Hand-over after the visit to the wind turbine generator plant

They need a heavy load-carrying automated guided vehicle with a plain, flat deck. It carries generators from station to station, so that an overhead crane isn't tied up at every move. With their sister plants the demand is 40 vehicles a year.

**Load and size**
- Payload 20,000 kg; every vehicle is proof-loaded at 22,000 kg.
- The generator's stand has four flat feet, 200 mm square, at 1,000 mm centres lengthways and 1,080 mm across.
- At most 2,800 mm long and 1,800 mm wide. Feet at most 700 mm above the floor, empty or loaded.
- At most 3,500 kg empty; their service crane lifts it.

**Route and duty**
- Magnetic tape on the floor, bends of 3 m radius, tracking within 10 mm.
- At least 18 m/min loaded, and a 3% ramp.
- With an attendant it must also move sideways and turn on the spot.
- Ridges and dips of up to 5 mm.
- An 8 h shift on one charge, moving about a quarter of the time. Batteries are changed with a hand pallet truck, whose forks are 85 mm high when lowered.
- Indoors, 5 to 40 °C, some grinding dust.

**People and breakdowns**
- People work around it: ISO 3691-4. Bends have 800 mm free on each side.
- A dead vehicle must be towed with its load on. Their tractor pulls up to 25 kN through a 4.75 t bow shackle with a 22 mm pin.

**Cost:** a middle-priced industrial machine. They compare offers, but a stopped line hurts them more than the purchase.

**Our means:** a general machine builder's shop for cutting, forming, welding, machining, grinding and gear cutting, with assembly and electrical benches. Outside we have foundries, forges, heat treaters, platers, plastics and rubber moulders, extruders, board assemblers and the usual component catalogues.

# The design

## What 20 tonnes asks of the wheels

I allow 3,000 kg for the vehicle. Loaded, it weighs 23,000 × 9.81 = 226 kN. With 3% for rolling and 3% for the ramp, it needs 13.5 kN of pull.

Polyurethane treads suit a hall floor. I keep load ÷ (diameter × width) below 0.8 N/mm².

| Running gear | At the brief's load | Verdict |
|---|---|---|
| Fixed driven axle and casters | simple, but can't go sideways | fails the brief |
| Four steered driving wheels | 56 kN each: a 300 mm wheel must be 235 mm wide, and 0.6 × 56 kN × 235/4 mm = 2.0 kN m turns it on the spot | four large steering drives |
| Two slewing modules with two driven wheels each, and four twin casters | about 30 kN a drive wheel, 13 kN a caster wheel | chosen |

A module steers by the difference in speed of its wheels, so it needs no steering motor. Drive wheels are 300 × 130 mm (0.77 N/mm²), caster wheels 200 × 100 mm (0.65 N/mm²). Modules stand on the centre line at ±600 mm, casters at ±870 and ±540 mm.

## Keeping twelve wheels on an uneven floor

Six rigid supports would leave some wheels unloaded over a 5 mm dip. Hydraulic equalising would work, but adds pipes and seals. I choose disc springs, which are short for their force.

A stack of ten 125 × 64 × 5 discs carries 12.5 kN at 80 mm height. Each module has four, each caster two. Seats slide on 63 mm posts, 10 mm up and 15 mm down from the loaded position. Over a 5 mm dip a module keeps about half its load. Empty, the body rises 9 mm, which leaves 6 mm to follow a dip. Four coil springs of 19 N/mm then still press 19 × 63 × 4 = 4.8 kN on each module.

Each module also rocks ±3° about the rolling direction, on two 50 mm pins in bronze bushes.

The height adds up above the 300 mm wheels: top plate from 338, slewing ring, 40 mm seat, 80 mm springs, 40 mm pad, 2 mm shims and 20 mm deck, to 600 mm.

## Force at each axis

Each wheel has a 1.5 kW, 4.8 N m, 3,000 rpm servo motor and a 140:1 right-angle reducer. That gives 4.8 × 140 × 0.855 = 575 N m, and twice that at peak. The reducer is rated 800 N m, 1,600 at peak.

| Motion | Needed | Available |
|---|---|---|
| Travel on the ramp | 13.5 kN | 4 × 575/0.15 = 15.3 kN |
| Slewing a module on the spot | scrub 1.17 + rolling 0.48 = 1.65 kN m | 2 × 3.83 kN × 0.265 m = 2.03 kN m |
| Swinging four loaded casters | 4 × (0.6 × 26 kN × 100/4 mm)/95 mm = 16.4 kN, say 18 with bearing friction | 30.7 kN at peak |
| Holding on the ramp | 6.8 kN | brakes: 4 × 8 × 140/0.15 = 29.9 kN |

The wheel's weight bypasses the reducer. A splined spindle runs in two 30214 taper roller bearings, and the tread's middle lies between them. The reducer's output floats on the spline.

## Six motor leads through a turning joint

A module slews ±140°, past the 90° for moving sideways. Leads twisted along the slewing axis could use at most the vehicle's height: 140°/0.6 m = 233°/m, against 90°/m for the torsion-rated cable.

So the leads stand on edge as a 61 mm high band, wound like a clock spring from a 130 mm drum to an oval tray. With 1,410 mm free between clamps, the band goes from 1.6 to 2.4 turns and bends without twisting. On the drum a 14 mm lead lies at 72 mm radius, 5.1 diameters.

## A frame that uses its deck

Separate beams under a loose deck would add height. Here the 20 mm deck is the upper flange of two box beams, 135 × 200 mm with 12 mm walls. Between the load feet a beam takes about 14 kN m; 14 kN m/517 cm³ is 27 N/mm².

The deck works hardest at the casters, 120 mm outside the beam. Over the pad's 440 mm length, 25 kN × 120 mm/29.3 cm³ is 102 N/mm², and about 190 with the springs fully pressed. In sideways travel the wheels can trail outward, which adds 95 mm to the lever: 183 N/mm², and about 270 on a 5 mm ridge. A sharp ridge also pushes back at the axle, 0.49 m below the deck, with 26 kN × tan 18° = 8.5 kN: (25 × 0.215 + 8.5 × 0.49) kN m/29.3 cm³ = 326 N/mm², too near the plate's yield of 345. Ribs beside the caster pads, and fatigue at the beam's weld, have to be worked out before release. A rib stands under the middle of each load pad, and the pads match the stand's feet.

Spring posts are screwed to loose pads, finished on the mill and shimmed under the deck. The welded frame then needs drilling and tapping, but no milling.

## Making 40 a year

Hard tooling wouldn't pay. Only the wheel cores justify a pattern.

| Pieces | Material | Process and what it asks |
|---|---|---|
| Deck, beams, ribs, bulkheads, tow lugs, hatch covers | S355 plate | laser, drill; corners cut away at crossing welds |
| Skins, doors, panel, bumper ledges, scanner brackets | S235, 2 to 4 mm | laser, fold; reliefs where bends end |
| Spring pads and seats | S355, 40 mm | flame cut; functional faces milled |
| Top plates, housings, forks | S355 | cut, weld, then bore in line |
| Guide posts, rocker pins | 42CrMo4 | turn, harden, grind; undercut at the flange |
| Spindles, kingpins, caster axles | 42CrMo4 | turn, grind seats |
| Bearing rings, swivel heads, stop posts | C45 | turn |
| Wheel cores | ductile iron | sand cast, turn |
| Cable drums and trays | S235 | laser, roll |
| Encoder pinions | brass | turn, hob |
| Coil springs | spring steel | coil with closed ends |

Bought: motors, reducers, slewing rings, bearings, bushes, disc springs, treads, battery, drives, sensors and safety devices.

## A shift's energy, and where the wires go

Level travel takes 6.8 kN × 0.336 m/s = 2.3 kW at the wheels, about 3.1 kW from the battery. A quarter of that plus 0.36 kW for the 24 V supply is 1.1 kW. I plan for 1.5 kW, or 12 kWh. A 48 V, 300 Ah pack holds 14.4 kWh. It rolls out 92 mm above the floor.

The opposite bay holds drives and controls behind a sealed door and a filtered fan. The ends' signal trunks run under the far beam, apart from the motor cables. There are no hoses.

## People beside a 23-tonne machine

Each end has a scanner, a switch edge and two stop buttons. With nothing to watch the flanks, bends would have to be taken at 0.1 m/s, a third of what the brief asks. So a scanner stands on a bracket outside each side skin, and in bends it watches a strip 300 mm wide along the flank. From 0.3 m/s the vehicle stops within 0.3 × 0.2 s + 0.3²/(2 × 1 m/s²) = 0.105 m, and its flank moves about half of that sideways. On straights the strip is 150 mm wide, as the scanner itself stands proud and could run into the foot of someone at the panel.

In a bend the guide sensors, 1.09 m from the vehicle's middle, follow the tape, so the middle runs 3 − √(3² − 1.09²) = 0.205 m inside it. The flank scanner stands 86 mm proud; with 500 mm beyond, that needs about 790 mm, and tracking errors come on top. To gain room, the sensors must move nearer the middle, or steer with the tape off their centres. Sideways travel needs a hold-to-run remote.

For towing, a pendant with its own cells opens the brakes, and a pin locks each module. The lugs lie behind the end covers, clear of the load.

## Assembly and service

1. Weld the frame upside down on its deck, relieve stress, drill, add skins and paint.
2. Build modules with their cable guides, and casters, on the bench. Fit their pads under a press, so that the springs are captive.
3. Fit the ends' sensors and bumpers, the flank scanners, the panel and the tag reader. Then raise modules and casters from below; a module passes the beams with 14 mm a side. Shim the pads and screw them through the deck.
4. Fit controls, drives and cables, then battery, doors, covers and load pads.

Hatches show the cable bands. The tray covers the slewing ring's inner screws, so a module must come down to reach them.

## Check against the brief

| Target | Result |
|---|---|
| 20 t payload | met by calculation on a flat floor, with the load centred; the deck's strength over a sharp ridge and its fatigue are open, and the buyer must tell us the generators' centre of gravity |
| 22 t proof load | to be tested; the body sinks about 1 mm more |
| 2,800 × 1,800 mm | met: 2,506 × 1,772 over switch edges and flank scanners |
| Feet up to 700 mm | met: 626 loaded, 635 empty |
| 3,500 kg empty | met on the estimate of 3,000, to be weighed; four M24 threads in the deck take lifting eyes |
| 18 m/min | met on straights, at 20. In bends, which would be held to 6 without the flank scanners, 18 isn't shown: the outer drive wheels then run at 18 × 3.12/2.8 = 20.1 of their 20.2 m/min, which leaves nothing to steer with. The stronger drive line that turning on the spot needs must also be faster |
| 3% ramp | met, with 13% in hand; but no reversing on it when loaded, as swinging the casters as well could take 18 + 13.5 kN, over the peak of 30.7; the stronger drive line for turning on the spot will cover this too |
| 3 m bends | met: 12° of slew, 15° allowed |
| Tracking within 10 mm | to be tested |
| Sideways, on the spot | sideways met, using peak torque to swing the casters; on the spot missed when loaded, as the casters stand 1.02 m from the centre and the modules only 0.6 m: swinging them takes 18 × 1.02 = 18.4 kN m, all of the peak's 30.7 × 0.6, and rolling comes on top. Motors and drives with more peak torque have to be worked out, and may need larger reducers and housings, and thicker motor leads with a larger cable guide. The model that follows doesn't have these yet, and can't be released without them |
| 5 mm ridges and dips | spring travel met: 10 mm up; 6 mm down when empty. Climbing a sharp ridge when loaded is to be tested once the deck's ribs are worked out |
| 8 h shift | met by calculation; to be tested |
| Pallet truck | met: 92 over 85 mm |
| 5 to 40 °C, dust | to be tested |
| ISO 3691-4 | to be tested; bends need about 790 of 800 mm before tracking errors, so the sensors' place or steering is open |
| Towing at 25 kN | lug met in a straight pull: 28 N/mm² beside the eye, where S355 yields at 345; an angled pull to be calculated, the lug's welds and the brake release to be tested |
| Middle price | not costed; parts and hours must be priced before we make an offer |

The cable band is the least certain part. Near one stop its power leads are at their limit of 5 diameters, so the first module should be cycled before the series.

design.py (build123d, millimetres) builds the pieces and their assembly, and ends with product, the parts list, where each made piece names the folder of its shop programs. Its other words: bodies: what moves as one, the first standing still; joins: how the copies of a body hold; joints: a tree, each at 0 in the pose drawn; stops: copies that meet at the end of a range; couples: gears, screws, belts and cables; rolls: how it runs on the floor; springs: their two ends; cables: drawn only; order: each copy with the way it comes from, and how far; show: about six seconds of the product at work; along: threaded on before the wire is fixed; carries: the load of its use; yearly: how many are made in a year; spec: the ratings, loads, sizes and flows of such a product; drives: what moves each axis; tools: tool points with their payload; tolerances: datums, sizes and fits that matter, by piece. Part 1 of 5:

FILE: design.py
"""A 20 t automated guided vehicle: two differential drive modules and four twin casters, all on disc springs, under a welded deck.

Sizes are the vehicle's own: x along it, the control panel toward -y, z up from the floor; HEADING turns the whole. It stands at its loaded height.
"""

import math
from collections import defaultdict, namedtuple

from build123d import *


# ---- Body
LENGTH, WIDTH, HEIGHT = 2300, 1600, 600
END_X, SIDE_Y = LENGTH / 2, WIDTH / 2
BEVEL = 150  # of the four upright corners
SKIRT_Z = 60
SKIN_T = 3
SKIN_LIP = 20  # folded in along the skirt, 20 clear of the casters
INNER_Y = SIDE_Y - SKIN_T
SIDE_HALF = END_X - BEVEL - SKIN_T / math.sqrt(2)  # side and end skins meet corner to corner
RELIEF = 3  # beside a bend that ends inside a blank

# ---- Ends
SLOT_Z, SLOT_H, SLOT_DEEP = 204, 88, 56  # the scanner looks out here
SLOT_X = END_X - SLOT_DEEP
LINER_T, LINER_FROM = 2, 46
LINER_SCREWS = (280, 350)  # y
COVER, COVER_Z, COVER_PITCH, COVER_OPENING = (440, 150), 430, (404, 120), (370, 110)
PILOT_LAMPS, PILOT_Z = [396 + 68 * k for k in range(4)], 510
STOP_BUTTON_Z, GUARD_D, GUARD_H, GUARD_FLOOR = 500, 84, 18, 2
LAMP, LAMP_Z, LAMP_BODY, LAMP_PITCH = (170, 42, 10), 290, (120, 24, 20), 146
PANEL_HOLE = 22.3  # IEC 60947-5-1, for 22 mm buttons and lamps
LEDGE_Z, LEDGE_OUT, LEDGE_T, LEDGE_RIM = 100, 85, 4, 30
LEDGE_SCREWS = [(1120, s * y) for y in (130, 400, 620) for s in (1, -1)]
EDGE_DEEP, EDGE_H, EDGE_LEAD_Y = 18, 24, 180
SCANNER_X, SCANNER_BASE, SCANNER_SCREWS = 1100, (80, 80, 48), [(1072, 28), (1072, -28)]  # it scans 170 above the floor, 180 when empty
GUIDE_BAR, GUIDE_Z, GUIDE_PITCH, GUIDE_PLUG_Y = (200, 45, 20), 30, 170, 60  # magnetic guide sensor over the tape

# ---- Sides
DOOR_X, DOOR_TOP, DOOR_GAP, DOOR_LIP = (-620, 100), 400, 3, 22
HINGE_X, HINGE_Z = DOOR_X[0] + DOOR_GAP / 2, (120, 328)
HINGE, HINGE_PITCH = (40, 40, 5), (25, 22)
DOOR_SWING = 180
DOOR_SEAL_PRESS = 1  # a quarter of the strip
LATCH_AT, LOCK_AT, LATCH, CAM_REACH = (60, 220), (-272, 360), (104, 38, 6), 53
PANEL_AT, BEZEL, BEZEL_PITCH = (466, 305), (640, 212), (606, 182)
RECESS, RECESS_T = (548, 156, 50), 2
SCREEN_X, SCREEN, SCREEN_BODY, SCREEN_PITCH = -166, (196, 132, 6), (168, 116, 36), (184, 116)  # from the panel's centre
KEY_X, BUTTON_PITCH = 32, (114, 84)
SWITCH_X, SWITCH, SWITCH_BODY, SWITCH_PITCH = 180, (82, 82, 8), (56, 90), 66
SWITCH_LEADS, SWITCH_LEAD_DEEP, SWITCH_FLAT = (15, -15), 75, 16  # in and out, from its axis: both leave sideways, away from the caster
GAUGE_AT, GAUGE, GAUGE_BODY, GAUGE_PITCH = (650, 482), (195, 80, 8), (156, 60, 24), 176
FLANK_AT, FLANK_OUT, FLANK_SHELF = (200, 100), 44, (86, 92, 30)  # the flank scanner's shelf, the scanner's middle from the skin, and its bracket's reach, width and drop; it scans 160 above the floor

# ---- Frame
DECK_T = 20
DECK_Z = HEIGHT - DECK_T
WALL_T, BEAM_W, BEAM_H, BEAM_Y, BEAM_END, BEAM_LIP = 12, 135, 200, 285, 1040, 8  # BEAM_Y: the inner face of a main beam; a module goes up between the lips with 14 a side
BEAM_Z, BEAM_OUT = DECK_Z - BEAM_H, BEAM_Y + BEAM_W
WEB_Z, WEB_H = BEAM_Z + WALL_T, BEAM_H - WALL_T
CROSS_W = 80
DIAPHRAGMS = [s * x for x in (285, 600, 870, 1032) for s in (1, -1)]
DUCT_D = 50  # cable hole in a bulkhead
WAY_Z, WAY = 497, (160, 70)  # cable way through the cross members
LOOP_Z, MOTOR_LANES = WAY_Z + 6, {14: 35, 8: 14, 6: 54}  # cables cross the spring seats at this height; y of each motor's power, feedback and brake cable, by diameter
TRUNK_D, TRUNK_PITCH, TRUNK_CLAMP, TRUNK_DROP = 12, 20, (36, 30, 30), 13.5  # a twin clamp to DIN 3015-3 holds two trunks that far under a flange
RUN_Y, RUN_Z = 320, BEAM_Z - TRUNK_DROP  # the ends' trunks run in the open under the far beam, the panel's under a cross member
BEAM_CLAMPS, CROSS_CLAMPS = (900, 520, 140, -268, -620, -900), (140, -140)
PLATE_T = 10  # ribs, bulkheads, bay floors, posts and sills
RIBS, RIB_Y, RIB_TIP = (-505, -215, 495, 615), 740, 60
BAY_X, BAY_Y = (-615, 120), 385  # between the bulkheads, and the face of the back wall; a caster swings 24 clear of the first
BAY_MID, BAY_FLOOR_Z = sum(DOOR_X) / 2, SKIRT_Z + PLATE_T
BAY_WINDOW, BAY_WINDOW_AT = (90, 100, 25), (60, 300)
POST_Y, POST_W = 315, 120  # the posts that carry each sill
HATCH, HATCH_R, HATCH_RIM, HATCH_T, HATCH_PITCH = (270, 360), 20, 26, 6, (242, 150)
HATCH_GRIP, HATCH_GRIP_Y = (100, 30), 85  # two finger slots
LOAD_PAD, LOAD_PAD_T, LOAD_FACE_T, LOAD_PAD_PITCH, LOAD_PAD_AT = 250, 20, 6, 170, (500, 540)
DOWEL_D, DOWEL_L = 16, 35
LIFTING_THREAD = 24  # for DIN 580 eye bolts, which lift the empty vehicle
TOW_EYE, TOW_D, TOW_R, TOW_T, TOW_Y = (1100, COVER_Z), 26, 35, 20, -135  # behind each end cover, for the 22 pin of a 4.75 t shackle; the loaded vehicle takes 25 kN at most
LEAD_Y, LEAD_Z = RECESS[2] + SWITCH_LEAD_DEEP - SIDE_Y, [PANEL_AT[1] + z for z in SWITCH_LEADS]  # where the main switch's two leads run
CLIP_SPOTS = [(y, LEAD_Z[1]) for y in (-600, -425)]  # two P-clips on the bulkhead hold the outgoing one
FIXTURE_D = 6.6  # holes that hold a wide plate down on the mill

# ---- Spring seats
TRAVEL, DROOP = 10, 15  # up and down from the loaded position; empty, the body rises 9, and 6 are left to follow a dip
PAD_T, SEAT_T = 40, 40
PAD_SHIM = (40, 2)  # a pack at each of its screws takes up the deck's bow, and sets the six pads level
PAD_Z = DECK_Z - PAD_SHIM[1] - PAD_T
FACED = 2  # so deep a flange's seat is milled into a plate, once that is welded
DISC, DISCS, DISC_PRESSED, DISC_WASHER = (125, 64, 5), 10, 7.6, 2  # DIN 2093 B, 8.5 high when free
STACK_H = round(DISCS * DISC_PRESSED + 2 * DISC_WASHER)
GUIDE_D, GUIDE_PLAY, GUIDE_PCD, GUIDE_FLANGE_T, GUIDE_SUNK = 63, 0.1, 86, 22, 12
COUNTERBORE = (26, 17)  # for the M16 screws of a post
GUIDE_FLOAT = 1  # of a post's flange in its recess: the post lines itself up with its sleeve before it is screwed tight
POST_FLANGE_Z = PAD_Z + GUIDE_SUNK - GUIDE_FLANGE_T  # the underside of the posts' flanges
GUIDE_THREAD, REBOUND_WASHER, UNDERCUT_R = 24, (80, 10), 1.5
SLEEVE_L, SLEEVE_D, SLEEVE_HOLE, SLEEVE_BORE = 164, 92, 88, 75  # SLEEVE_HOLE: in the seat
SEAT_BUSH_L, WIPER_W, WIPER_SUNK, BUSH_PRESS = 40, 7, 1, 0.04
SLEEVE_SEAT, SLEEVE_WAIST = SEAT_BUSH_L + WIPER_W + WIPER_SUNK, 69  # the depth of each end's bore, and the bore between them
SEAT_TOP, CASTER_SEAT_TOP = PAD_Z - STACK_H, POST_FLANGE_Z - STACK_H  # a module's discs bear on the pad, a caster's on its posts' flanges
SEAT_Z, CASTER_SEAT_Z = SEAT_TOP - SEAT_T, CASTER_SEAT_TOP - SEAT_T
Guide = namedtuple("Guide", "kind flange seat_z top")  # a post's flange, the underside of its seat, and the top of its sleeve
MODULE_GUIDE, CASTER_GUIDE = Guide("Module", 116, SEAT_Z, POST_FLANGE_Z - TRAVEL), Guide("Caster", 128, CASTER_SEAT_Z, CASTER_SEAT_TOP)
GRIP_WIRE, GRIP_D, GRIP_COILS, GRIP_FREE = 9, 114, 3, 142  # 19 N/mm: four of them keep 4.8 kN on an empty vehicle's drive wheels
GRIP_FITTED = POST_FLANGE_Z - SEAT_TOP
MANDREL_L, MANDREL_HOLE = STACK_H + DROOP + 3, 68
STOP_D, STOP_L, STOP_GRIP = 44, PAD_Z - CASTER_SEAT_TOP - TRAVEL, 62  # STOP_GRIP: under the screw's head, in stop post and mandrel
PILOT_PLAY = 0.06  # of a spigot in its bore

# ---- Drive modules, about the slewing axis
MODULE_X, MODULE_SEAT, MODULE_PITCH, MODULE_PAD, PAD_BORE = 600, 506, 396, 526, 248
CROSS_X = MODULE_X - BEAM_Y - CROSS_W / 2  # the middle of an inner cross member
MODULE_GUIDES = [(i * MODULE_PITCH / 2, j * MODULE_PITCH / 2) for i in (1, -1) for j in (1, -1)]
MODULE_STACKS = [(i * 72, j * 188) for i in (1, -1) for j in (1, -1)]
MODULE_PAD_SCREWS = [(i * x, i * y) for x, y in ((0, 238), (238, 100), (238, -100)) for i in (1, -1)]
SLEW_RANGE, ROCK_RANGE = 140, 3
RING_BORE, RING_RACE, RING_D, RING_H, RING_STEP, RING_SUNK = 200, 297, 380, 45, 11, 3
RING_PILOT, SEAT_BORE, LIMIT_HOLE = RING_RACE - 1, 180, 18.5
RING_INNER_PCD, RING_OUTER_PCD, RING_BOLTS = 240, 350, 16
GEAR_MODULE, RING_TEETH, PINION_TEETH, BACKLASH, PINION_W = 3, 130, 18, 0.2, 18
ENCODER_R = GEAR_MODULE * (RING_TEETH + PINION_TEETH) / 2
ENCODER_D, ENCODER_H, ENCODER_PILOT, ENCODER_PCD, ENCODER_SHAFT = 58, 50, 36, 48, (10, 36)  # 58 mm clamping flange
ENCODER_FLAT = 1
BRACKET, BRACKET_T, BRACKET_PITCH = (120, 66), 4, 96
SLEW_STOP, SLEW_STOP_X, SLEW_STOP_PITCH = (40, 80, 90), 225, 48  # the block that ends the slew, and carries its lock
LIMIT_R, LIMIT_ANGLE, EAR_R = 216, 20, 229  # the slew's two switches, and the ear that meets them and the block
TOP_D, TOP_T, TOP_BORE, TOP_LAND = 404, 30, 150, 284
TOP_Z = SEAT_Z + 2 * RING_SUNK - RING_H - RING_STEP - TOP_T
PLUNGER_Z, PLUNGER_ANGLES, PLUNGER_HOLE = TOP_Z + 12, (0, 90, -90), (17, 16)  # for towing, a pin drops into the top plate's rim; a braked wheel puts 10 kN on it, 200 N/mm2 in bending
PLUNGER_THREAD, PLUNGER_PIN, PLUNGER_TRAVEL, PLUNGER_HEX, PLUNGER_KNOB = (24, 2), 16, 16, (27, 12), (30, 30)
PIN_Z, PIN_D, PIN_PLAY, PIN_FLANGE, PIN_PCD = 262, 50, 0.06, (96, 10), 76
LUG_X, LUG_T, LUG_W, LUG_R = 138, 30, 130, 50
ROCKER_BUSH_D, ROCKER_BUSH_FLANGE, SHIM_D, ROCKER_END_PLAY = 60, (75, 5), 62, 0.2
HOUSING_X, HOUSING_Y, END_WALL_T, SIDE_WALL_T = 100, 170, 30, 25  # the inner faces of the housing, and its walls
HOUSING_Z, HORN_W = (36, 308), 30
HOUSING_WAY, HOUSING_WAY_AT = (56, 46), (-87, 252)
WALL_BORE, WALL_PCD = 145, 190
WHEEL_D, WHEEL_W, TRACK, CORE_D = 300, 130, 530, 250
AXLE_Z = WHEEL_D / 2
BOND_COAT = 0.03  # between a core and its cast tread
WHEEL_WEB, WHEEL_PCD, WHEEL_BOLTS = 15, 120, 8
FLANGE_D, FLANGE_T, FLANGE_PILOT, SEAL_LAND = 148, 18, 80, 100  # of spindle and kingpin
HUB_FLANGE, HUB_D, HUB_L, HUB_SPIGOT = (216, 16), 156, 100, 8  # the bearing ring, from the wall's outer face
HUB_BEARINGS = (21, 87)  # the backs of its two cones
SPLINE_SIZE, SPLINE_TEETH, SPLINE_MODULE = 50, 18, 2.5  # involute spline JIS B 1603 annex (D 2001) 50 x 18 x 2.5, flank fit, on spindle and reducer alike
SPLINE_ANGLE, SPLINE_SHIFT = 20, 0.8  # that standard's flanks, and the shift of its stub teeth
SPLINE_PLAY, SPLINE_Z, NECK_D = 0.08, (-55, -26), 42  # 55 N/mm2 on the flanks, 77 in the neck, when the brake closes
RATIO, MOTOR_X, MOTOR_Y = 140, 95, 60
REDUCER_D, REDUCER_L, REDUCER_FLANGE, BEVEL_BOX = 180, 60, (184, 20, 55), (110, 102)  # the planetary output stage, its flange with round corners, and the box of the input stages
HUB_SEAT, REDUCER_SEAT = HUB_FLANGE[0] + 2, (REDUCER_FLANGE[0] + 2, 3, REDUCER_FLANGE[2] + 1)  # milled into the two faces of a side wall
MOTOR_FLANGE, MOTOR_PILOT, MOTOR_PCD, MOTOR_SHAFT, MOTOR_L, MOTOR_COVER_L = 110, 95, 130, (19, 40), 150, 75
MOTOR_FLANGE_T = 12
MOTOR_BOX, MOTOR_GLANDS = (50, 60, 66), [(74, 252, 24), (100, 252, 16), (90, 266, 10)]  # terminal box; y, z and gland of its power, feedback and brake leads, in line with the housing's cable way

# ---- Cable guide of a module: its six motor leads stand on edge as one band, wound like a clock spring from a drum on the top plate to a tray on the seat
BAND_LEADS, BAND_GAP = [d for d in MOTOR_LANES for _ in range(2)], 1  # diameters from the bottom up; a flat braided sleeve is stitched between them
BAND_LEVELS = [sum(BAND_LEADS[:k]) + k * BAND_GAP + d / 2 for k, d in enumerate(BAND_LEADS)]
BAND_H, BAND_L = BAND_LEVELS[-1] + BAND_LEADS[-1] / 2, 1410  # BAND_L: free between its two clamps, within 25
DRUM_R, DRUM_WRAP, DRUM_FLANGE, DRUM_PLAY = 65, 245, (210, 6), 0.2  # wound tight, a power lead keeps a radius of 5 diameters; the leads come out through the open side
TRAY_R, TRAY_L, TRAY_WRAP, TRAY_H = 117, 90, 130, 85  # inside the oval wall: radius, straight between its round ends, the angle of the open one, and height
TRAY_T, TRAY_RIM, TRAY_HOLE, TRAY_SPACER = 2, 5, 138, (12, 6.4, 20)  # the sheet of drum and tray; the floor lies above the heads of the ring's screws
FLARE_FLAT, FLARE_R, FLARE_ANGLE = 3, 16, 30  # both ends of the wall are rolled away from the band
TRAY_SCREWS, TRAY_EDGE = [(x, side * y) for x, y in ((175, 108), (-135, 70)) for side in (1, -1)], 12
DRUM_Z, TRAY_Z = TOP_Z + TOP_T, SEAT_TOP + TRAY_SPACER[2] + TRAY_T
CLAMP_PITCH, CLAMP_END, CLAMP_W, CLAMP_BACK, LINING_T, CLAMP_SQUEEZE = 74, 7, 12, 5, 2, 0.5  # screwed down on its feet, a clamp is that much closer than each lead
CLAMP_H, CLAMP_TAB = max(BAND_LEADS) - CLAMP_SQUEEZE + LINING_T + CLAMP_BACK, 20  # CLAMP_TAB: the width of flat sheet that it stands on
CLAMP_Z, DRUM_CLAMP_X, TRAY_CLAMP_X = TRAY_Z + 48.5, CLAMP_TAB / 2, -70
CLAMP_LOW, CLAMP_TOP = [CLAMP_Z + side * (CLAMP_PITCH / 2 + CLAMP_END) for side in (-1, 1)]
FAN_OUT_X = -170  # so far the pad is open for the leads that leave the tray

# ---- Casters, about the swivel axis
CASTER_AT, CASTER_PITCH, CASTER_SEAT, CASTER_PAD = (870, 540), 300, (428, 204), (440, 204)
CASTER_PAD_SCREWS = [(i * 110, j * 80) for i in (1, -1) for j in (1, -1)]
CASTER_GUIDES = [(CASTER_PITCH / 2, 0), (-CASTER_PITCH / 2, 0)]
CASTER_STOPS = [(0, 80), (0, -80)]
CASTER_D, CASTER_W, CASTER_TRACK, CASTER_CORE_D, TRAIL = 200, 100, 120, 160, 95  # flat treads: 7 N/mm2 at 13 kN a wheel; 4.4 kN at the kingpin swings a loaded caster
CASTER_ROOM = 240  # radius kept free about a kingpin; the tyres sweep 221
CASTER_BEARING = 38  # from a wheel's middle to the back of each cone
FORK_Z, FORK_T, FORK_X, LEG_Y, LEG_T, LEG_R = 215, 25, (-150, 85), 115, 20, 58
HEAD_Z, HEAD_D, HEAD_FLANGE, HEAD_SPIGOT, HEAD_PCD = (260, 452), 146, (196, 22), 112, 166
KINGPIN_BEARINGS = (273, 425)  # the backs of its two cones
SPACER_D, AXLE_FLANGE, AXLE_PCD = 70, (110, 10), 92

Taper = namedtuple("Taper", "name bore d width cone cup corner")  # ISO 355
LARGE, SMALL = Taper("30214", 70, 125, 26.25, 24, 21, 2), Taper("30210", 50, 90, 21.75, 20, 17, 1.5)
RACE_ANGLE, ROLLER_LEAN, ROLLERS = 16, 14.1, 20
SHAFT_M6, SHAFT_G6, BORE_N7 = 0.025, -0.017, -0.028  # against a bearing's ring
LARGE_NUT, SMALL_NUT = (70, 2, 92, 12), (50, 1.5, 70, 11)  # DIN 981 KM14 and KM10: thread, pitch, outside, height
TabWasher = namedtuple("TabWasher", "nut thick ring d tab deep")  # DIN 5406; tab and deep: the slot in the shaft
LARGE_WASHER, SMALL_WASHER = TabWasher(LARGE_NUT, 1.5, 85, 98, 8, 4), TabWasher(SMALL_NUT, 1.25, 61, 74, 6, 3)  # MB14 and MB10
NUT_SLOT = (3, 7)  # deep and wide
HUB_SEAL_W, WHEEL_SEAL_W = 12, 10  # DIN 3760

# ---- Electrics
BATTERY, BATTERY_EAR, BATTERY_PITCH, BATTERY_LUG = (620, 360, 280), 40, (670, 40), (7, 128)  # a lug's gap to the pack, and its height
BATTERY_SCREW_Z, BATTERY_EAR_T, BATTERY_BACK = 131, 4, BAY_Y + 5
ROLLER_RAIL, ROLLER_D, ROLLER_PITCH, ROLLER_RAIL_T = (40, 400, 22), 18, 36, 2.5
BATTERY_Z = BAY_FLOOR_Z + ROLLER_RAIL[2]  # above the 85 of a pallet truck
BATTERY_OUT, BATTERY_STOP, STOP_SCREW_Z, STOP_SCREW_PITCH = 150, (36, 80, 6), 185, 18  # the pack rolls out so far, until its two stops are taken off
BATTERY_STOP_X = BATTERY[0] / 2 + 6 + BATTERY_STOP[0] / 2
FLOOR_SCREWS = [(BAY_MID + x, y) for x in (200, -200) for y in (-778, -562)]  # hold the roller rails in one bay, and the drive plate in the other
READER_PLATE_W, READER_Z = 120, 100
READER_AT, SOUNDER_AT, UNDER_PITCH, GROMMET_HOLE = (0, 0), (0, 200), 96, 20
STRAP_AT, STRAP_W = (0, -200), 25
# The far bay is the electrics' cabinet; what is in it is placed as seen through its door.
FAN_AT, FAN, FAN_PITCH, FAN_GUARD_T, FILTER_T, VENT_D = (-690, 260), (120, 38), 105, 2, 14, 114
DRIVE_PLATE, DRIVE_Y = (700, 240), -670
PLATE_AT, PLATE, CONTROL_T = (-255, 195), (700, 230), 6
PLATE_SCREWS = [(i * 335, j * 102) for i in (1, -1) for j in (1, -1)]
ENTRY, ENTRY_AT = (350, 34), (-85, 345)  # the two cable entries in its back wall
TRUNK_ENTRY, TRUNK_ENTRY_AT = (250, 34), (-402, ENTRY_AT[1])
RAIL_AT, RAIL_L, RAIL_PITCH = (-115, 0), 450, 430  # EN 60715 top hat rail, 35 x 7.5
BOARD_AT, BOARD, BOARD_PITCH, STANDOFF_H = (230, 55), (140, 90, 1.6), (130, 80), 10
BOARD_CORNER, BOARD_PLUG_H = 3, 8.6
BOARD_SCREWS = [(i * BOARD_PITCH[0] / 2, j * BOARD_PITCH[1] / 2) for i in (1, 0, -1) for j in (1, -1)]
BOARD_PLUGS = {"supply": (-50, -36), "serial": (-18, -36), "CAN": (20, -36), "inputs": (-22, 36), "outputs": (44, 36)}
ANTENNA_AT, PENDANT_SOCKET_AT, ANTENNA_STUD = (-360, 500), (-440, 500), 16  # high on the far skin
PENDANT, PENDANT_MAGNET, PENDANT_AT = (180, 76, 38), (63, 6), (-430, 300)  # it is kept on the inside of the far door
PANEL_BOX_X, BOX_Z = 330, 425  # the distribution boxes on the near beam and on the outer cross members

Unit = namedtuple("Unit", "length width height ports")  # a bought box; ports: x, y and diameter of each socket on its face
EAR, EAR_T, SOCKET_H = 15, 3, 6
DRIVE_CHAINS = {"24 V": -36, "stop": -20, "CAN": -4}  # each goes in and out of every drive
SERVO_DRIVE = Unit(130, 46, 110, {"plus": (-54, 10, 12), "minus": (-54, -10, 12), "feedback": (18, -12, 14), "motor": (47, 10, 24),
                                  **{f"{chain} {way}": (x, y, 12) for chain, x in DRIVE_CHAINS.items() for way, y in (("in", 10), ("out", -10))}})
FUSE_BLOCK = Unit(160, 64, 55, {"main": (-62, 0, 20), **{k: (-15 + 20 * k, 0, 10) for k in range(5)}})
MINUS_BLOCK = Unit(100, 40, 45, {"main": (-38, 0, 20), **{k: (-18 + 12 * k, 0, 10) for k in range(6)}})
CONTACTOR = Unit(60, 60, 70, {"in": (20, 0, 18), "out": (-20, 0, 18), "coil": (0, -22, 10), "tap in": (7, 20, 8), "tap out": (-7, 20, 8)})
FUSE = Unit(90, 44, 40, {"in": (33, 0, 20), "out": (-33, 0, 20), "auxiliary": (0, 10, 12)})
SHUNT = Unit(180, 64, 60, {"plus": (-60, 0, 12), "minus": (-78, 0, 12)})
PRECHARGE = Unit(40, 36, 28, {"in": (7, 0, 8), "out": (-7, 0, 8)})
PRECHARGE_RELAY = Unit(50, 40, 45, {"in": (-14, -10, 8), "out": (-14, 10, 8), "coil": (14, 0, 10)})
BRAKE_RELEASE = Unit(110, 44, 45, {"command": (49, -14, 10), "supply": (49, 0, 10), "pendant": (49, 14, 10), **{k: (49 - 12 * k, -14, 10) for k in (1, 2, 3, 4)}})
JUNCTION = Unit(190, 60, 34, {k: (-75 + 30 * (k % 6), 15 - 30 * (k // 6), 15) for k in range(12)})
CONVERTER = Unit(170, 80, 45, {"plus": (-70, -24, 12), "minus": (70, -24, 12), "out": (-70, 22, 14)})
SAFETY_PORTS = ("front", "rear", "panel", "front slew", "supply", "remote", "pilot", "rear slew", "brakes", "state", "CAN in", "CAN out", "contactor 1", "contactor 2", "precharge", "drives")
SAFETY_CONTROLLER = Unit(112, 100, 110, {name: (-42 + 28 * (k % 4), 36 - 24 * (k // 4), 16) for k, name in enumerate(SAFETY_PORTS)})
IO_BLOCK = Unit(70, 100, 60, {name: (-18 + 36 * (k % 2), 34 - 34 * (k // 2), 16) for k, name in enumerate(("front", "panel", "rear", "CAN in", "supply", "CAN out"))})
HUB_PORTS = ("front guide", "display", "rear guide", "tag reader", "supply", "battery", "CAN in", "CAN out")
CAN_HUB = Unit(44, 100, 70, {name: (-11 + 22 * (k % 2), 36 - 24 * (k // 2), 15) for k, name in enumerate(HUB_PORTS)})
REMOTE = Unit(36, 100, 90, {"aerial": (0, 36, 9), "out": (0, -16, 12)})
RADIO = Unit(40, 100, 90, {"aerial": (0, 36, 9), "supply": (0, -38, 12), "RS-485 in": (0, -12, 12), "RS-485 out": (0, 14, 12)})
TERMINAL_PORTS = ("fan", "sounder", "safety", "board", "outputs", "hub", "drives", "radio", "I/O", "brakes", "converter")
TERMINALS = Unit(80, 100, 46, {name: (-26 + 26 * (k % 3), 36 - 24 * (k // 3), 15) for k, name in enumerate(TERMINAL_PORTS)})
DRIVE_UNITS = {  # piece: its unit, and the x, y and turn of each copy on the drive plate
    "Servo drive": (SERVO_DRIVE, [(x, DRIVE_Y, 90) for x in (-176, -110, 0, 66)]),
    "Fuse block": (FUSE_BLOCK, [(-240, DRIVE_Y, -90)]),
    "Minus block": (MINUS_BLOCK, [(-55, DRIVE_Y, -90)]),
    "Contactor": (CONTACTOR, [(-380, -630, 90), (-310, -730, 90)]),
    "Main fuse": (FUSE, [(-445, DRIVE_Y, 90)]),
    "Shunt regulator": (SHUNT, [(-512, DRIVE_Y, 90)]),
    "Precharge relay": (PRECHARGE_RELAY, [(-310, -630, 90)]),
    "Precharge resistor": (PRECHARGE, [(-380, -730, 90)]),
    "Brake release": (BRAKE_RELEASE, [(-575, -623, 90)]),
}
CONVERTER_AT = (228, -52)
RAIL_UNITS = {"Terminal row": (TERMINALS, -280), "CAN hub": (CAN_HUB, -212), "Safety controller": (SAFETY_CONTROLLER, -126), "I/O block": (IO_BLOCK, -30), "Remote receiver": (REMOTE, 28),
              "Radio client": (RADIO, 71)}
ENTRY_LANES = {  # each cable's x in the entry, and its diameter; a motor's power and feedback cables run straight on to their drive
    "sounder": (-246, 5), "tag reader": (-234, 6), "battery": (-222, 6), "front slew": (-210, 6), "rear slew": (-199, 6), "plus": (-141, 14), "pilot": (-72, 5), "minus": (-55, 14),
    **{(lead, k): (x - SERVO_DRIVE.ports[lead][1], d) for k, (x, *_) in enumerate(DRIVE_UNITS["Servo drive"][1], 1) for lead, d in zip(("motor", "feedback"), MOTOR_LANES)},
    **{("brake", k): (x, 6) for k, x in enumerate((-154, -84, -30, 34), 1)},
}
TRUNK_LANES = {"panel I/O": (-295, TRUNK_D), "panel safety": (-315, TRUNK_D), "screen": (-331, 6), "display": (-343, 6), "rear safety": (-420, TRUNK_D), "rear I/O": (-440, TRUNK_D),
               "rear guide": (-456, 6), "front guide": (-474, 6), "front I/O": (-490, TRUNK_D), "front safety": (-510, TRUNK_D)}

# ---- Screws
CLEAR = {3: 3.4, 4: 4.5, 5: 5.5, 6: 6.6, 8: 9, 10: 11, 12: 13.5, 14: 15.5, 16: 17.5, 20: 22, 24: 26}  # ISO 273 medium
PITCH = {3: 0.5, 4: 0.7, 5: 0.8, 6: 1, 8: 1.25, 10: 1.5, 12: 1.75, 14: 2, 16: 2, 20: 2.5, 24: 3}
CAP_HEAD = {3: (5.5, 2.5), 4: (7, 3), 5: (8.5, 4), 6: (10, 5), 8: (13, 6), 10: (16, 8), 12: (18, 10), 14: (21, 12), 16: (24, 14), 20: (30, 17)}  # ISO 4762: head, key
BUTTON_HEAD = {4: (7.6, 2.2, 2.5), 5: (9.5, 2.75, 3), 6: (10.5, 3.3, 4)}  # ISO 7380: head, height, key
CLINCH = {4: (5.4, 7.9, 2), 5: (6.4, 8.7, 2), 6: (8.7, 11, 4)}  # self-clinching nut: hole, body, height
CLINCH_HOLE = {d: size[0] for d, size in CLINCH.items()}
SUNK_HEAD = {4: (8.96, 2.5), 5: (11.2, 3), 6: (13.44, 4), 12: (26.88, 8), 16: (33.6, 10), 20: (40.3, 12)}  # ISO 10642: head, key

UP, DOWN = (0, 0, 1), (0, 0, -1)
ON_BASE = (Align.CENTER, Align.CENTER, Align.MIN)
UNDER_TOP = (Align.CENTER, Align.CENTER, Align.MAX)


# ======== Sketches and patterns that many pieces share


def polar(r, angle):
    return r * math.cos(math.radians(angle)), r * math.sin(math.radians(angle))


def bolt_circle(d, count, start=0):
    return [polar(d / 2, start + 360 * k / count) for k in range(count)]


def corners(across, along, x=0, y=0):
    return [(x + i * across / 2, y + j * along / 2) for i in (1, -1) for j in (1, -1)]


def pair(pitch, x=0, y=0):
    return [(x + pitch / 2, y), (x - pitch / 2, y)]


def ear_holes(unit, x=0, y=0, turn=0):
    return [(x + dx, y + dy) for dx, dy in bolt_circle(unit.length + EAR + 1, 2, turn)]


def around(spots, pattern):
    return [(x + dx, y + dy) for x, y in spots for dx, dy in pattern]


def at_height(points, z):
    return [(x, y, z) for x, y in points]


def outline(*points):
    """A flat face inside corners (x, y), or (x, y, radius) where a corner is rounded."""
    with BuildSketch() as face:
        Polygon(*[p[:2] for p in points], align=None)
        for x, y, radius in (p for p in points if len(p) == 3):
            fillet(face.vertices().sort_by_distance((x, y, 0))[0], radius)
    flat = face.face()
    return Sketch([flat if flat.normal_at().Z > 0 else -flat])


class Radius(float):
    """Rounds a corner of a half section, where a plain number chamfers it."""


def half_section(*points):
    """Half the section of a round piece on the z axis: corners (diameter, z), or (diameter, z, chamfer or Radius)."""
    with BuildSketch(Plane.XZ) as section:
        Polygon(*[(p[0] / 2, p[1]) for p in points], align=None)
        for d, z, size in (p for p in points if len(p) == 3):
            (fillet if isinstance(size, Radius) else chamfer)(section.vertices().sort_by_distance((d / 2, z, 0))[0], size)
    return section.sketch


def beside(points, distance):
    """The corners of a line that runs at a distance to the left of the given one."""
    lefts = [Vector(a[1] - b[1], b[0] - a[0]).normalized() for a, b in zip(points, points[1:])]
    shifts = [(m + n) * (distance / (1 + m.dot(n))) for m, n in zip(lefts[:1] + lefts, lefts + lefts[-1:])]
    return [(p[0] + s.X, p[1] + s.Y) for p, s in zip(points, shifts)]


def folded_section(points, thickness):
    """The section of a sheet that lies to the left of a line of corners, each bent to an inside radius of one thickness."""
    right, left = list(points), beside(points, thickness)
    for k, (a, b, c) in enumerate(zip(points, points[1:], points[2:]), 1):
        turns_left = (b[0] - a[0]) * (c[1] - b[1]) > (b[1] - a[1]) * (c[0] - b[0])
        right[k] = (*right[k], thickness * (2 if turns_left else 1))
        left[k] = (*left[k], thickness * (1 if turns_left else 2))
    return outline(*right, *left[::-1])


def lip(start, end, thickness, height):
    """A square flange on the edge from start to end of a flat that lies to its left, from z = 0 to thickness. Its tip is at z = height."""
    along = Vector(end[0] - start[0], end[1] - start[1])
    bend = 2 * thickness
    points = [(0, 0), (bend, 0), (bend, height)] if height > 0 else [(bend, height), (bend, thickness), (0, thickness)]
    across = Plane(origin=(*start, 0), x_dir=(along.Y, -along.X, 0), z_dir=-along)
    with BuildPart() as flange:
        extrude(across * folded_section(points, thickness), along.length, dir=along.normalized())
    return flange.part


def toothed_outline(teeth, module, root_d, tip_d, thickness, pressure_angle=20):
    """Involute teeth, one of them on +x; thickness is a tooth's on the pitch circle."""
    pitch_r, pressure = module * teeth / 2, math.radians(pressure_angle)
    base_r, root_r, tip_r = pitch_r * math.cos(pressure), root_d / 2, tip_d / 2
    start_r = max(base_r, root_r)

    def half_angle(r):
        roll = math.acos(min(base_r / r, 1))
        return math.degrees(thickness / (2 * pitch_r) + math.tan(pressure) - pressure - math.tan(roll) + roll)

    with BuildLine() as tooth:
        for side in (1, -1):
            Spline(*[polar(r, side * half_angle(r)) for r in (start_r + (tip_r - start_r) * k / 4 for k in range(5))])
            if base_r > root_r:
                Line(*[polar(r, side * half_angle(r)) for r in (root_r, base_r)])
        CenterArc((0, 0), tip_r, -half_angle(tip_r), 2 * half_angle(tip_r))
        CenterArc((0, 0), root_r, half_angle(root_r), 360 / teeth - 2 * half_angle(root_r))
    return Face(Wire([edge.rotate(Axis.Z, 360 * k / teeth) for k in range(teeth) for edge in tooth.edges()]))


def gear_outline(teeth):
    return toothed_outline(teeth, GEAR_MODULE, GEAR_MODULE * (teeth - 2.5), GEAR_MODULE * (teeth + 2), (math.pi * GEAR_MODULE - BACKLASH) / 2)


# JIS D 2001: the shaft's tip, the hub's bore and root, and a tooth's or a gap's width on the pitch circle
SPLINE_D, SPLINE_BORE, SPLINE_HUB_ROOT = [SPLINE_SIZE + modules * SPLINE_MODULE for modules in (-0.2, -2, 0.3)]
SPLINE_ROOT = SPLINE_MODULE * (SPLINE_TEETH + 2 * SPLINE_SHIFT - 2.5)  # a stock hob leaves 0.6 more room under the hub's teeth than the standard asks
SPLINE_TOOTH = SPLINE_MODULE * (math.pi / 2 + 2 * SPLINE_SHIFT * math.tan(math.radians(SPLINE_ANGLE)))


def spline_outline(root_d, play=0):
    """The shaft's teeth or the hub's gaps, out to the hub's root; one of them is on +y."""
    return toothed_outline(SPLINE_TEETH, SPLINE_MODULE, root_d, SPLINE_HUB_ROOT, SPLINE_TOOTH - play, SPLINE_ANGLE).rotate(Axis.Z, 90)


def bevelled_end(inset=0):
    """The line of one end and its two bevels in plan, from -y to +y."""
    return beside([(END_X - BEVEL, -SIDE_Y), (END_X, BEVEL - SIDE_Y), (END_X, SIDE_Y - BEVEL), (END_X - BEVEL, SIDE_Y)], inset)


def bevel_plane(side, z):
    """The outer face of a bevel at its middle, looking outward."""
    return Plane(origin=(END_X - BEVEL / 2, side * (SIDE_Y - BEVEL / 2), z), x_dir=(-side, 1, 0), z_dir=(1, side, 0))


def both_sides(points):
    """A line of corners at y < 0, followed by its mirror image."""
    return [*points, *[(p[0], -p[1], *p[2:]) for p in points[::-1]]]


# ======== Frame: a weldment of plate

CASTER_SPOTS = corners(2 * CASTER_AT[0], 2 * CASTER_AT[1])
HATCH_SPOTS = [(MODULE_X, 0), (0, 0), (-MODULE_X, 0)]
LOAD_PAD_SPOTS = corners(2 * LOAD_PAD_AT[0], 2 * LOAD_PAD_AT[1])
HATCH_SCREWS = [(i * HATCH_PITCH[0] / 2, j * HATCH_PITCH[1]) for i in (1, -1) for j in (1, 0, -1)]
LOAD_PAD_SCREWS = corners(LOAD_PAD_PITCH, LOAD_PAD_PITCH)
LOAD_PAD_DOWELS = pair(LOAD_PAD_PITCH)
GUIDE_POST_SCREWS = bolt_circle(GUIDE_PCD, 4, 45)
POST_X = SLOT_X - PLATE_T
SILL_TOP = LEDGE_Z + PLATE_T


def make_deck():
    end = bevelled_end(SKIN_T)
    end[0], end[-1] = [(end[1][0] - INNER_Y + end[2][1], side * INNER_Y) for side in (-1, 1)]
    with BuildPart() as deck:
        with BuildSketch():
            add(outline(*[(turn * x, turn * y, 5) for turn in (1, -1) for x, y in end]))
            with Locations(HATCH_SPOTS):
                RectangleRounded(*HATCH, HATCH_R, mode=Mode.SUBTRACT)
        extrude(amount=DECK_T)
        with Locations(at_height(around(pair(2 * MODULE_X), MODULE_PAD_SCREWS) + around(CASTER_SPOTS, CASTER_PAD_SCREWS), DECK_T)):
            CounterSinkHole(CLEAR[16] / 2, SUNK_HEAD[16][0] / 2, counter_sink_angle=90)
        with Locations(CASTER_SPOTS):
            Hole(LIFTING_THREAD / 2)
        with Locations(LOAD_PAD_SPOTS):
            with Locations(LOAD_PAD_SCREWS):
                Hole(20 / 2)
            with Locations(LOAD_PAD_DOWELS):
                Hole(DOWEL_D / 2)
    return deck.part


def make_hatch_frame():
    """Lies in the deck's opening, and is welded from below."""
    with BuildPart() as frame:
        with BuildSketch():
            RectangleRounded(*HATCH, HATCH_R)
            RectangleRounded(HATCH[0] - 2 * HATCH_RIM, HATCH[1] - 2 * HATCH_RIM, HATCH_R, mode=Mode.SUBTRACT)
        extrude(amount=PLATE_T)
        with Locations(HATCH_SCREWS):
            Hole(6 / 2)
    return frame.part


def make_beam_web():
    with BuildPart() as web:
        with BuildSketch():
            with Locations((0, WEB_Z + WEB_H / 2)):
                Rectangle(2 * BEAM_END, WEB_H)
        extrude(amount=WALL_T)
        with Locations(ear_holes(JUNCTION, PANEL_BOX_X, BOX_Z)):
            Hole(5 / 2)
    return web.part


def make_beam_flange():
    with BuildPart() as flange:
        with BuildSketch():
            RectangleRounded(2 * POST_X, BEAM_W + 2 * BEAM_LIP, 3)
        extrude(amount=WALL_T)
        with Locations([(x, BEAM_Y + BEAM_W / 2 - RUN_Y) for x in BEAM_CLAMPS]):
            Hole(6 / 2)
    return flange.part


def make_diaphragm():
    with BuildPart() as plate:
        with BuildSketch() as blank:
            with Locations((0, WEB_Z + WEB_H / 2)):
                Rectangle(BEAM_W - 2 * WALL_T, WEB_H)
            chamfer(blank.vertices(), 14)  # clears the webs' fillet welds, and vents the box
        extrude(amount=WALL_T)
    return plate.part


def make_cross_web():
    with BuildPart() as web:
        with BuildSketch():
            with Locations((0, WEB_Z + WEB_H / 2)):
                Rectangle(2 * BEAM_Y, WEB_H)
            with Locations((0, WAY_Z)):
                SlotOverall(*WAY, mode=Mode.SUBTRACT)
        extrude(amount=WALL_T)
        with Locations(ear_holes(JUNCTION, 0, BOX_Z)):
            Hole(5 / 2)
    return web.part


def make_cross_flange():
    with BuildPart() as flange:
        with BuildSketch():
            Rectangle(CROSS_W + 2 * BEAM_LIP, 2 * (BEAM_Y - BEAM_LIP))
        extrude(amount=WALL_T)
        with Locations([(0, y) for y in CROSS_CLAMPS]):
            Hole(6 / 2)
    return flange.part


def make_tow_lug():
    """About its eye; it is welded to the deck and to an outer cross member."""
    root, top = MODULE_X + BEAM_Y + CROSS_W - TOW_EYE[0], DECK_Z - TOW_EYE[1]
    with BuildPart() as lug:
        with BuildSketch() as blank:
            add(pivot_outline(top, root, 0, TOW_R))
            add(outline((root, -TOW_R), (0, -TOW_R), (0, top), (root, top)))
            chamfer(blank.vertices().group_by(Axis.X)[0], 14)  # clears the web's fillet welds
            Circle(TOW_D / 2, mode=Mode.SUBTRACT)
        extrude(amount=TOW_T, dir=UP)
    return lug.part


START_HOLE = 22  # the mill enters a recess here


def pad(blank, guides, guide, screws, fixture):
    """The plate that carries a seat's guide posts, each on a milled face. It is finished loose, and screwed under the deck."""
    recess = guide.flange + GUIDE_FLOAT
    with BuildPart() as plate:
        extrude(blank, PAD_T)
        with BuildSketch():
            with Locations(guides):
                Circle(recess / 2)
        extrude(amount=GUIDE_SUNK, mode=Mode.SUBTRACT)
        with Locations(at_height(around(guides, GUIDE_POST_SCREWS), PAD_T)):
            CounterBoreHole(CLEAR[16] / 2, COUNTERBORE[0] / 2, COUNTERBORE[1])
        for spots, d in ((guides, START_HOLE), (screws, 16), (fixture, FIXTURE_D)):
            with Locations(spots):
                Hole(d / 2)
    return plate.part


def make_module_pad():
    with BuildSketch() as blank:
        RectangleRounded(MODULE_PAD, MODULE_PAD, 20)
        add(outline(*both_sides([(FAN_OUT_X, -PAD_BORE / 2, 30), (TRAY_L, -PAD_BORE / 2)])), mode=Mode.SUBTRACT)  # room for the cable tray
        with Locations((TRAY_L, 0)):
            Circle(PAD_BORE / 2, mode=Mode.SUBTRACT)
        with Locations(MODULE_STACKS):
            Circle(MANDREL_HOLE / 2, mode=Mode.SUBTRACT)
    return pad(blank.sketch, MODULE_GUIDES, MODULE_GUIDE, MODULE_PAD_SCREWS, corners(470, 100))


ACCESS_D = 28  # lets through the swivel head's screws, and the tip of an eye bolt


def make_caster_pad():
    with BuildSketch() as blank:
        RectangleRounded(*CASTER_PAD, 60)
    with BuildPart() as plate:
        add(pad(blank.sketch, CASTER_GUIDES, CASTER_GUIDE, CASTER_PAD_SCREWS, corners(160, 160)))
        for spots, d in (([(0, 0), *HEAD_SCREWS], ACCESS_D), (CASTER_STOPS, 16)):
            with Locations(spots):
                Hole(d / 2)
    return plate.part


def make_rib():
    with BuildPart() as rib:
        extrude(outline((-BEAM_OUT, WEB_Z), (-BEAM_OUT, DECK_Z), (-RIB_Y, DECK_Z), (-RIB_Y, DECK_Z - RIB_TIP, 10), (-BEAM_OUT - 30, WEB_Z, 10)), PLATE_T)
    return rib.part


BULKHEAD_HOLE = (LEAD_Y, LEAD_Z[0])
FAN_SCREWS = corners(FAN_PITCH, FAN_PITCH)


def bulkhead(hole_at, hole_d, tapped, thread):
    lip_y = -BEAM_OUT - BEAM_LIP
    with BuildPart() as wall:
        with BuildSketch():
            add(outline((-INNER_Y, SKIRT_Z), (-BAY_Y, SKIRT_Z), (-BAY_Y, BEAM_Z), (lip_y - 4, BEAM_Z, 4), (lip_y - 4, WEB_Z + 12, 4), (-BEAM_OUT, WEB_Z + 12), (-BEAM_OUT, DECK_Z), (-INNER_Y, DECK_Z)))
            with Locations(hole_at):
                Circle(hole_d / 2, mode=Mode.SUBTRACT)
        extrude(amount=PLATE_T)
        with Locations(tapped):
            Hole(thread / 2)
    return wall.part


def make_bulkhead():
    return bulkhead(BULKHEAD_HOLE, DUCT_D, [(y, z - P_CLIP_HX) for y, z in CLIP_SPOTS], 5)


def make_vent_bulkhead():
    return bulkhead(FAN_AT, VENT_D, around([FAN_AT], FAN_SCREWS), 4)


def back_wall():
    with BuildPart() as wall:
        with BuildSketch():
            with Locations((sum(BAY_X) / 2, (SKIRT_Z + BEAM_Z) / 2)):
                Rectangle(BAY_X[1] - BAY_X[0] + 2 * PLATE_T, BEAM_Z - SKIRT_Z)
        extrude(amount=PLATE_T)
    return wall.part


def make_bay_wall():
    with BuildPart() as wall:
        add(back_wall())
        with BuildSketch():
            with Locations(BAY_WINDOW_AT):
                RectangleRounded(*BAY_WINDOW)
        extrude(amount=PLATE_T, mode=Mode.SUBTRACT)
    return wall.part


def make_control_wall():
    with BuildPart() as wall:
        add(back_wall())
        with BuildSketch():
            for size, at in ((ENTRY, ENTRY_AT), (TRUNK_ENTRY, TRUNK_ENTRY_AT)):
                with Locations(at):
                    SlotOverall(*size)
        extrude(amount=PLATE_T, mode=Mode.SUBTRACT)
        with Locations(PLATE_AT), Locations(PLATE_SCREWS):
            Hole(6 / 2)
    return wall.part


def make_bay_floor():
    with BuildPart() as floor:
        with BuildSketch():
            with Locations((sum(BAY_X) / 2, -(INNER_Y + BAY_Y) / 2)):
                Rectangle(BAY_X[1] - BAY_X[0], INNER_Y - BAY_Y)
        extrude(amount=PLATE_T)
        with Locations(FLOOR_SCREWS):
            Hole(6 / 2)
    return floor.part

def battery_lug(middle):
    """Stands on the bay's floor, with x = 0 against a bulkhead that is so far from the pack's middle."""
    wide, high = middle - BATTERY[0] / 2 - BATTERY_LUG[0], BATTERY_LUG[1]
    with BuildPart() as lug:
        extrude(outline((0, 0), (wide, 0), (wide, high, 3), (0, high)), PLATE_T)
        with Locations([(middle - BATTERY_PITCH[0] / 2, BATTERY_SCREW_Z - BAY_FLOOR_Z + k * BATTERY_PITCH[1] / 2) for k in (1, -1)]):
            Hole(8 / 2)
        with Locations(pair(STOP_SCREW_PITCH, middle - BATTERY_STOP_X, STOP_SCREW_Z - BAY_FLOOR_Z)):
            Hole(6 / 2)
    return lug.part


def make_battery_lug():
    return battery_lug(BAY_X[1] - BAY_MID)


def make_narrow_lug():
    return battery_lug(BAY_MID - BAY_X[0])


def make_battery_stop():
    """Stands up from a lug, in the way of the block on the pack's side."""
    wide, high, thick = BATTERY_STOP
    with BuildPart() as plate:
        with BuildSketch():
            with Locations((0, high / 2 - 12)):
                RectangleRounded(wide, high, 5)
            with Locations(pair(STOP_SCREW_PITCH)):
                Circle(CLEAR[6] / 2, mode=Mode.SUBTRACT)
        extrude(amount=thick)
    return plate.part


UNDER_SCREWS = [(0, UNDER_PITCH / 2), (0, -UNDER_PITCH / 2)]


def make_reader_plate():
    """Ties the two bays' back walls, and carries what looks at the floor."""
    with BuildPart() as plate:
        with BuildSketch():
            Rectangle(READER_PLATE_W, 2 * (BAY_Y - PLATE_T))
            with Locations(READER_AT, SOUNDER_AT):
                Circle(GROMMET_HOLE / 2, mode=Mode.SUBTRACT)
        extrude(amount=PLATE_T)
        with Locations(around([READER_AT, SOUNDER_AT], UNDER_SCREWS) + [STRAP_AT]):
            Hole(5 / 2)
    return plate.part


def make_end_post():
    with BuildPart() as post:
        with BuildSketch():
            with Locations((0, (SILL_TOP + DECK_Z) / 2)):
                Rectangle(POST_W, DECK_Z - SILL_TOP)
        extrude(amount=PLATE_T)
        with Locations([(y - POST_Y, SLOT_Z) for y in LINER_SCREWS]):
            Hole(6 / 2)
    return post.part


def clear_of_casters(plan):
    """A plate at the height of the casters' axles, cut back where they swing past."""
    with BuildSketch() as blank:
        add(plan)
        with Locations(CASTER_SPOTS):
            Circle(CASTER_ROOM, mode=Mode.SUBTRACT)
    return blank.sketch


def make_sill():
    nose = bevelled_end(SKIN_T)[1]
    step = POST_Y + POST_W / 2 + 20  # beyond it the casters swing past
    with BuildPart() as sill:
        plan = outline(*both_sides([(SCANNER_X - 46, -46, 6), (POST_X - 6, -46, 6), (POST_X - 6, -step), (SLOT_X, -step - 16), (SLOT_X, nose[1] - nose[0] + SLOT_X + 8),
                                    (SLOT_X + 8, nose[1] - nose[0] + SLOT_X + 8), (*nose, 5)]))
        extrude(clear_of_casters(plan), PLATE_T)
        for spots, d in ((LEDGE_SCREWS, 10), (SCANNER_SCREWS, CLEAR[6])):
            with Locations(spots):
                Hole(d / 2)
    return sill.part


# ======== Skins, doors and covers

DOOR_LEAF_SCREWS, SKIN_LEAF_SCREWS = [[(HINGE_X + side * HINGE_PITCH[0] / 2, z + k * HINGE_PITCH[1] / 2) for z in HINGE_Z for k in (1, -1)] for side in (1, -1)]


FLANK_SCREWS = pair(56, FLANK_AT[0], FLANK_AT[1] - 18)
FLANK_LEAD = (FLANK_AT[0], FLANK_AT[1] + SCANNER_BASE[2] / 2)  # the hole behind the flank scanner's socket


def side_skin():
    """Lies as seen from outside, its outer face on top."""
    bend_z = SKIRT_Z + 2 * SKIN_T
    left, right = BAY_X[0] - PLATE_T - 2, BAY_X[1] + PLATE_T + 2  # the lip stops short of the bay
    with BuildPart() as skin:
        with BuildSketch():
            add(outline((-SIDE_HALF, bend_z), (left, bend_z), (left, SKIRT_Z), (DOOR_X[0], SKIRT_Z), (DOOR_X[0], DOOR_TOP, 6), (DOOR_X[1], DOOR_TOP, 6),
                        (DOOR_X[1], SKIRT_Z), (right, SKIRT_Z), (right, bend_z), (SIDE_HALF, bend_z), (SIDE_HALF, HEIGHT), (-SIDE_HALF, HEIGHT)))
            with Locations((left - RELIEF / 2, bend_z), (right + RELIEF / 2, bend_z)):
                SlotOverall(3 * RELIEF, RELIEF, rotation=90, mode=Mode.SUBTRACT)
        extrude(amount=SKIN_T)
        for start, end in ((-SIDE_HALF, left - RELIEF), (right + RELIEF, SIDE_HALF)):
            add(lip((start, bend_z), (end, bend_z), SKIN_T, SKIN_T - SKIN_LIP))
        for spots, d in ((FLANK_SCREWS, CLINCH_HOLE[6]), ([FLANK_LEAD], GROMMET_HOLE)):
            with Locations(spots):
                Hole(d / 2)
        with Locations(SKIN_LEAF_SCREWS):
            Hole(CLINCH_HOLE[5] / 2)
    return skin.part


def make_far_skin():
    with BuildPart() as skin:
        add(side_skin())
        with Locations(ANTENNA_AT, PENDANT_SOCKET_AT):
            Hole(PANEL_HOLE / 2)
    return skin.part


def make_panel_skin():
    with BuildPart() as skin:
        add(side_skin())
        with BuildSketch():
            with Locations(PANEL_AT):
                RectangleRounded(RECESS[0] + 12, RECESS[1] + 12, 3)
            with Locations(GAUGE_AT):
                RectangleRounded(GAUGE_BODY[0] + 1, GAUGE_BODY[1] + 1, 2)
        extrude(amount=SKIN_T, mode=Mode.SUBTRACT)
        for spots, d in ((corners(*BEZEL_PITCH, *PANEL_AT), CLINCH_HOLE[6]), (pair(GAUGE_PITCH, *GAUGE_AT), CLEAR[4])):
            with Locations(spots):
                Hole(d / 2)
    return skin.part


def slot_plan():
    """The slot runs through both bends, and ends square to the bevels."""
    slot_y = SIDE_Y - BEVEL + SLOT_DEEP + 1
    return Pos(0, 0, LEDGE_Z) * outline(*both_sides([(SLOT_X - 6, 5 - slot_y), (SLOT_X + 4, -5 - slot_y), (END_X + 5, -5 - slot_y)]))


def make_end_apron():  # the strip under the slot is folded apart, welded in and ground flush
    with BuildPart() as apron:
        extrude(Pos(0, 0, LEDGE_Z) * folded_section(bevelled_end(), SKIN_T), SLOT_Z - SLOT_H / 2 - LEDGE_Z)
        extrude(slot_plan(), SLOT_Z, mode=Mode.INTERSECT)
    return apron.part


def make_end_skin():
    face = Plane.YZ.offset(END_X)
    with BuildPart() as skin:
        extrude(Pos(0, 0, LEDGE_Z) * folded_section(bevelled_end(), SKIN_T), HEIGHT - LEDGE_Z)
        extrude(slot_plan(), SLOT_Z + SLOT_H / 2 - LEDGE_Z, mode=Mode.SUBTRACT)
        with BuildSketch(face):
            with Locations((0, COVER_Z)):
                RectangleRounded(*COVER_OPENING, 10)
            with Locations(corners(*COVER_PITCH, 0, COVER_Z)):
                Circle(CLINCH_HOLE[6] / 2)
            with Locations([(y, PILOT_Z) for y in PILOT_LAMPS]):
                Circle(PANEL_HOLE / 2)
        extrude(amount=-SKIN_T, mode=Mode.SUBTRACT)
        for side in (1, -1):
            with BuildSketch(bevel_plane(side, LAMP_Z)):
                RectangleRounded(LAMP_BODY[0] + 1, LAMP_BODY[1] + 1, 2)
                with Locations(pair(LAMP_PITCH)):
                    Circle(CLEAR[4] / 2)
                with Locations((0, STOP_BUTTON_Z - LAMP_Z)):
                    Circle(PANEL_HOLE / 2)
            extrude(amount=-SKIN_T - 1, mode=Mode.SUBTRACT)
    return skin.part


def make_door():
    left, right, top = DOOR_X[0] + DOOR_GAP, DOOR_X[1] - DOOR_GAP, DOOR_TOP - DOOR_GAP
    bend_z, gap, heel = top - 2 * SKIN_T, pair(90, LOCK_AT[0]), BAY_X[0] + PLATE_T  # the top lip is parted for the lock's cam, and stops short of the bulkhead
    with BuildPart() as door:
        with BuildSketch():
            add(outline((left, SKIRT_Z, 3), (right, SKIRT_Z, 3), (right, bend_z), (gap[0][0], bend_z), (gap[0][0], top), (gap[1][0], top), (gap[1][0], bend_z), (heel, bend_z), (heel, top), (left, top, 3)))
            with Locations((gap[0][0] + RELIEF / 2, bend_z), (gap[1][0] - RELIEF / 2, bend_z), (heel + RELIEF / 2, bend_z)):
                SlotOverall(3 * RELIEF, RELIEF, rotation=90, mode=Mode.SUBTRACT)
            with Locations(LATCH_AT, LOCK_AT):
                Circle(PANEL_HOLE / 2, mode=Mode.SUBTRACT)
        extrude(amount=SKIN_T)
        for start, end in ((right, gap[0][0] + RELIEF), (gap[1][0] - RELIEF, heel + RELIEF)):
            add(lip((start, bend_z), (end, bend_z), SKIN_T, SKIN_T - DOOR_LIP))
        with Locations(DOOR_LEAF_SCREWS):
            Hole(CLINCH_HOLE[5] / 2)
    return door.part


def make_end_cover():
    with BuildPart() as cover:
        with BuildSketch():
            RectangleRounded(*COVER, 8)
            with Locations(corners(*COVER_PITCH)):
                Circle(CLEAR[6] / 2, mode=Mode.SUBTRACT)
        extrude(amount=SKIN_T)
    return cover.part


def make_panel_bezel():
    with BuildPart() as bezel:
        with BuildSketch():
            RectangleRounded(*BEZEL, 8)
            RectangleRounded(*RECESS[:2], 3, mode=Mode.SUBTRACT)
            with Locations(corners(*BEZEL_PITCH)):
                Circle(CLEAR[6] / 2, mode=Mode.SUBTRACT)
        extrude(amount=SKIN_T)
    return bezel.part


BUTTON_SPOTS = corners(*BUTTON_PITCH, KEY_X)
SCREEN_SCREWS, SWITCH_SCREWS = corners(*SCREEN_PITCH, SCREEN_X), corners(SWITCH_PITCH, SWITCH_PITCH, SWITCH_X)


def make_panel_recess():
    wide, high = RECESS[0] - 2 * RECESS_T, RECESS[1] - 2 * RECESS_T
    rim = [(-wide / 2, -high / 2), (wide / 2, -high / 2), (wide / 2, high / 2), (-wide / 2, high / 2)]
    with BuildPart() as tray:
        with BuildSketch():
            Rectangle(wide, high)
            with Locations(rim):
                Circle(RECESS_T, mode=Mode.SUBTRACT)  # corner reliefs
            with Locations((SCREEN_X, 0)):
                RectangleRounded(SCREEN_BODY[0] + 1, SCREEN_BODY[1] + 1, 2, mode=Mode.SUBTRACT)
            with Locations(*BUTTON_SPOTS, (KEY_X, 0)):
                Circle(PANEL_HOLE / 2, mode=Mode.SUBTRACT)
            with Locations((SWITCH_X, 0)):
                Circle(SWITCH_BODY[0] / 2 + 0.5, mode=Mode.SUBTRACT)
        extrude(amount=RECESS_T)
        with Locations(SCREEN_SCREWS + SWITCH_SCREWS):
            Hole(CLINCH_HOLE[4] / 2)
        for a, b in zip(rim, rim[1:] + rim[:1]):
            short = (Vector(b) - Vector(a)).normalized() * RECESS_T
            add(lip((a[0] + short.X, a[1] + short.Y), (b[0] - short.X, b[1] - short.Y), RECESS_T, RECESS_T + RECESS[2]))
    return tray.part


def make_slot_liner():
    """A dark channel behind one half of the slot; x runs across the vehicle."""
    half, deep = SLOT_H / 2 - 0.5, SLOT_DEEP - 1
    tip = SIDE_Y - BEVEL + deep - 2 * LINER_T
    with BuildPart() as liner:
        extrude(Plane.YZ.offset(LINER_FROM) * folded_section([(-half, deep), (-half, 0), (half, 0), (half, deep)], LINER_T), tip - LINER_FROM, dir=(1, 0, 0))
        extrude(Plane.XZ * outline((tip, 2 * LINER_T), (tip, deep), (SIDE_Y - BEVEL, deep)), half, both=True, mode=Mode.SUBTRACT)
        with Locations([(y, 0) for y in LINER_SCREWS]):
            Hole(CLEAR[6] / 2)
    return liner.part


LEDGE_LINE = both_sides([(END_X - BEVEL + 1, -SIDE_Y), (END_X - BEVEL + LEDGE_OUT, -SIDE_Y), (END_X + LEDGE_OUT, BEVEL - SIDE_Y)])
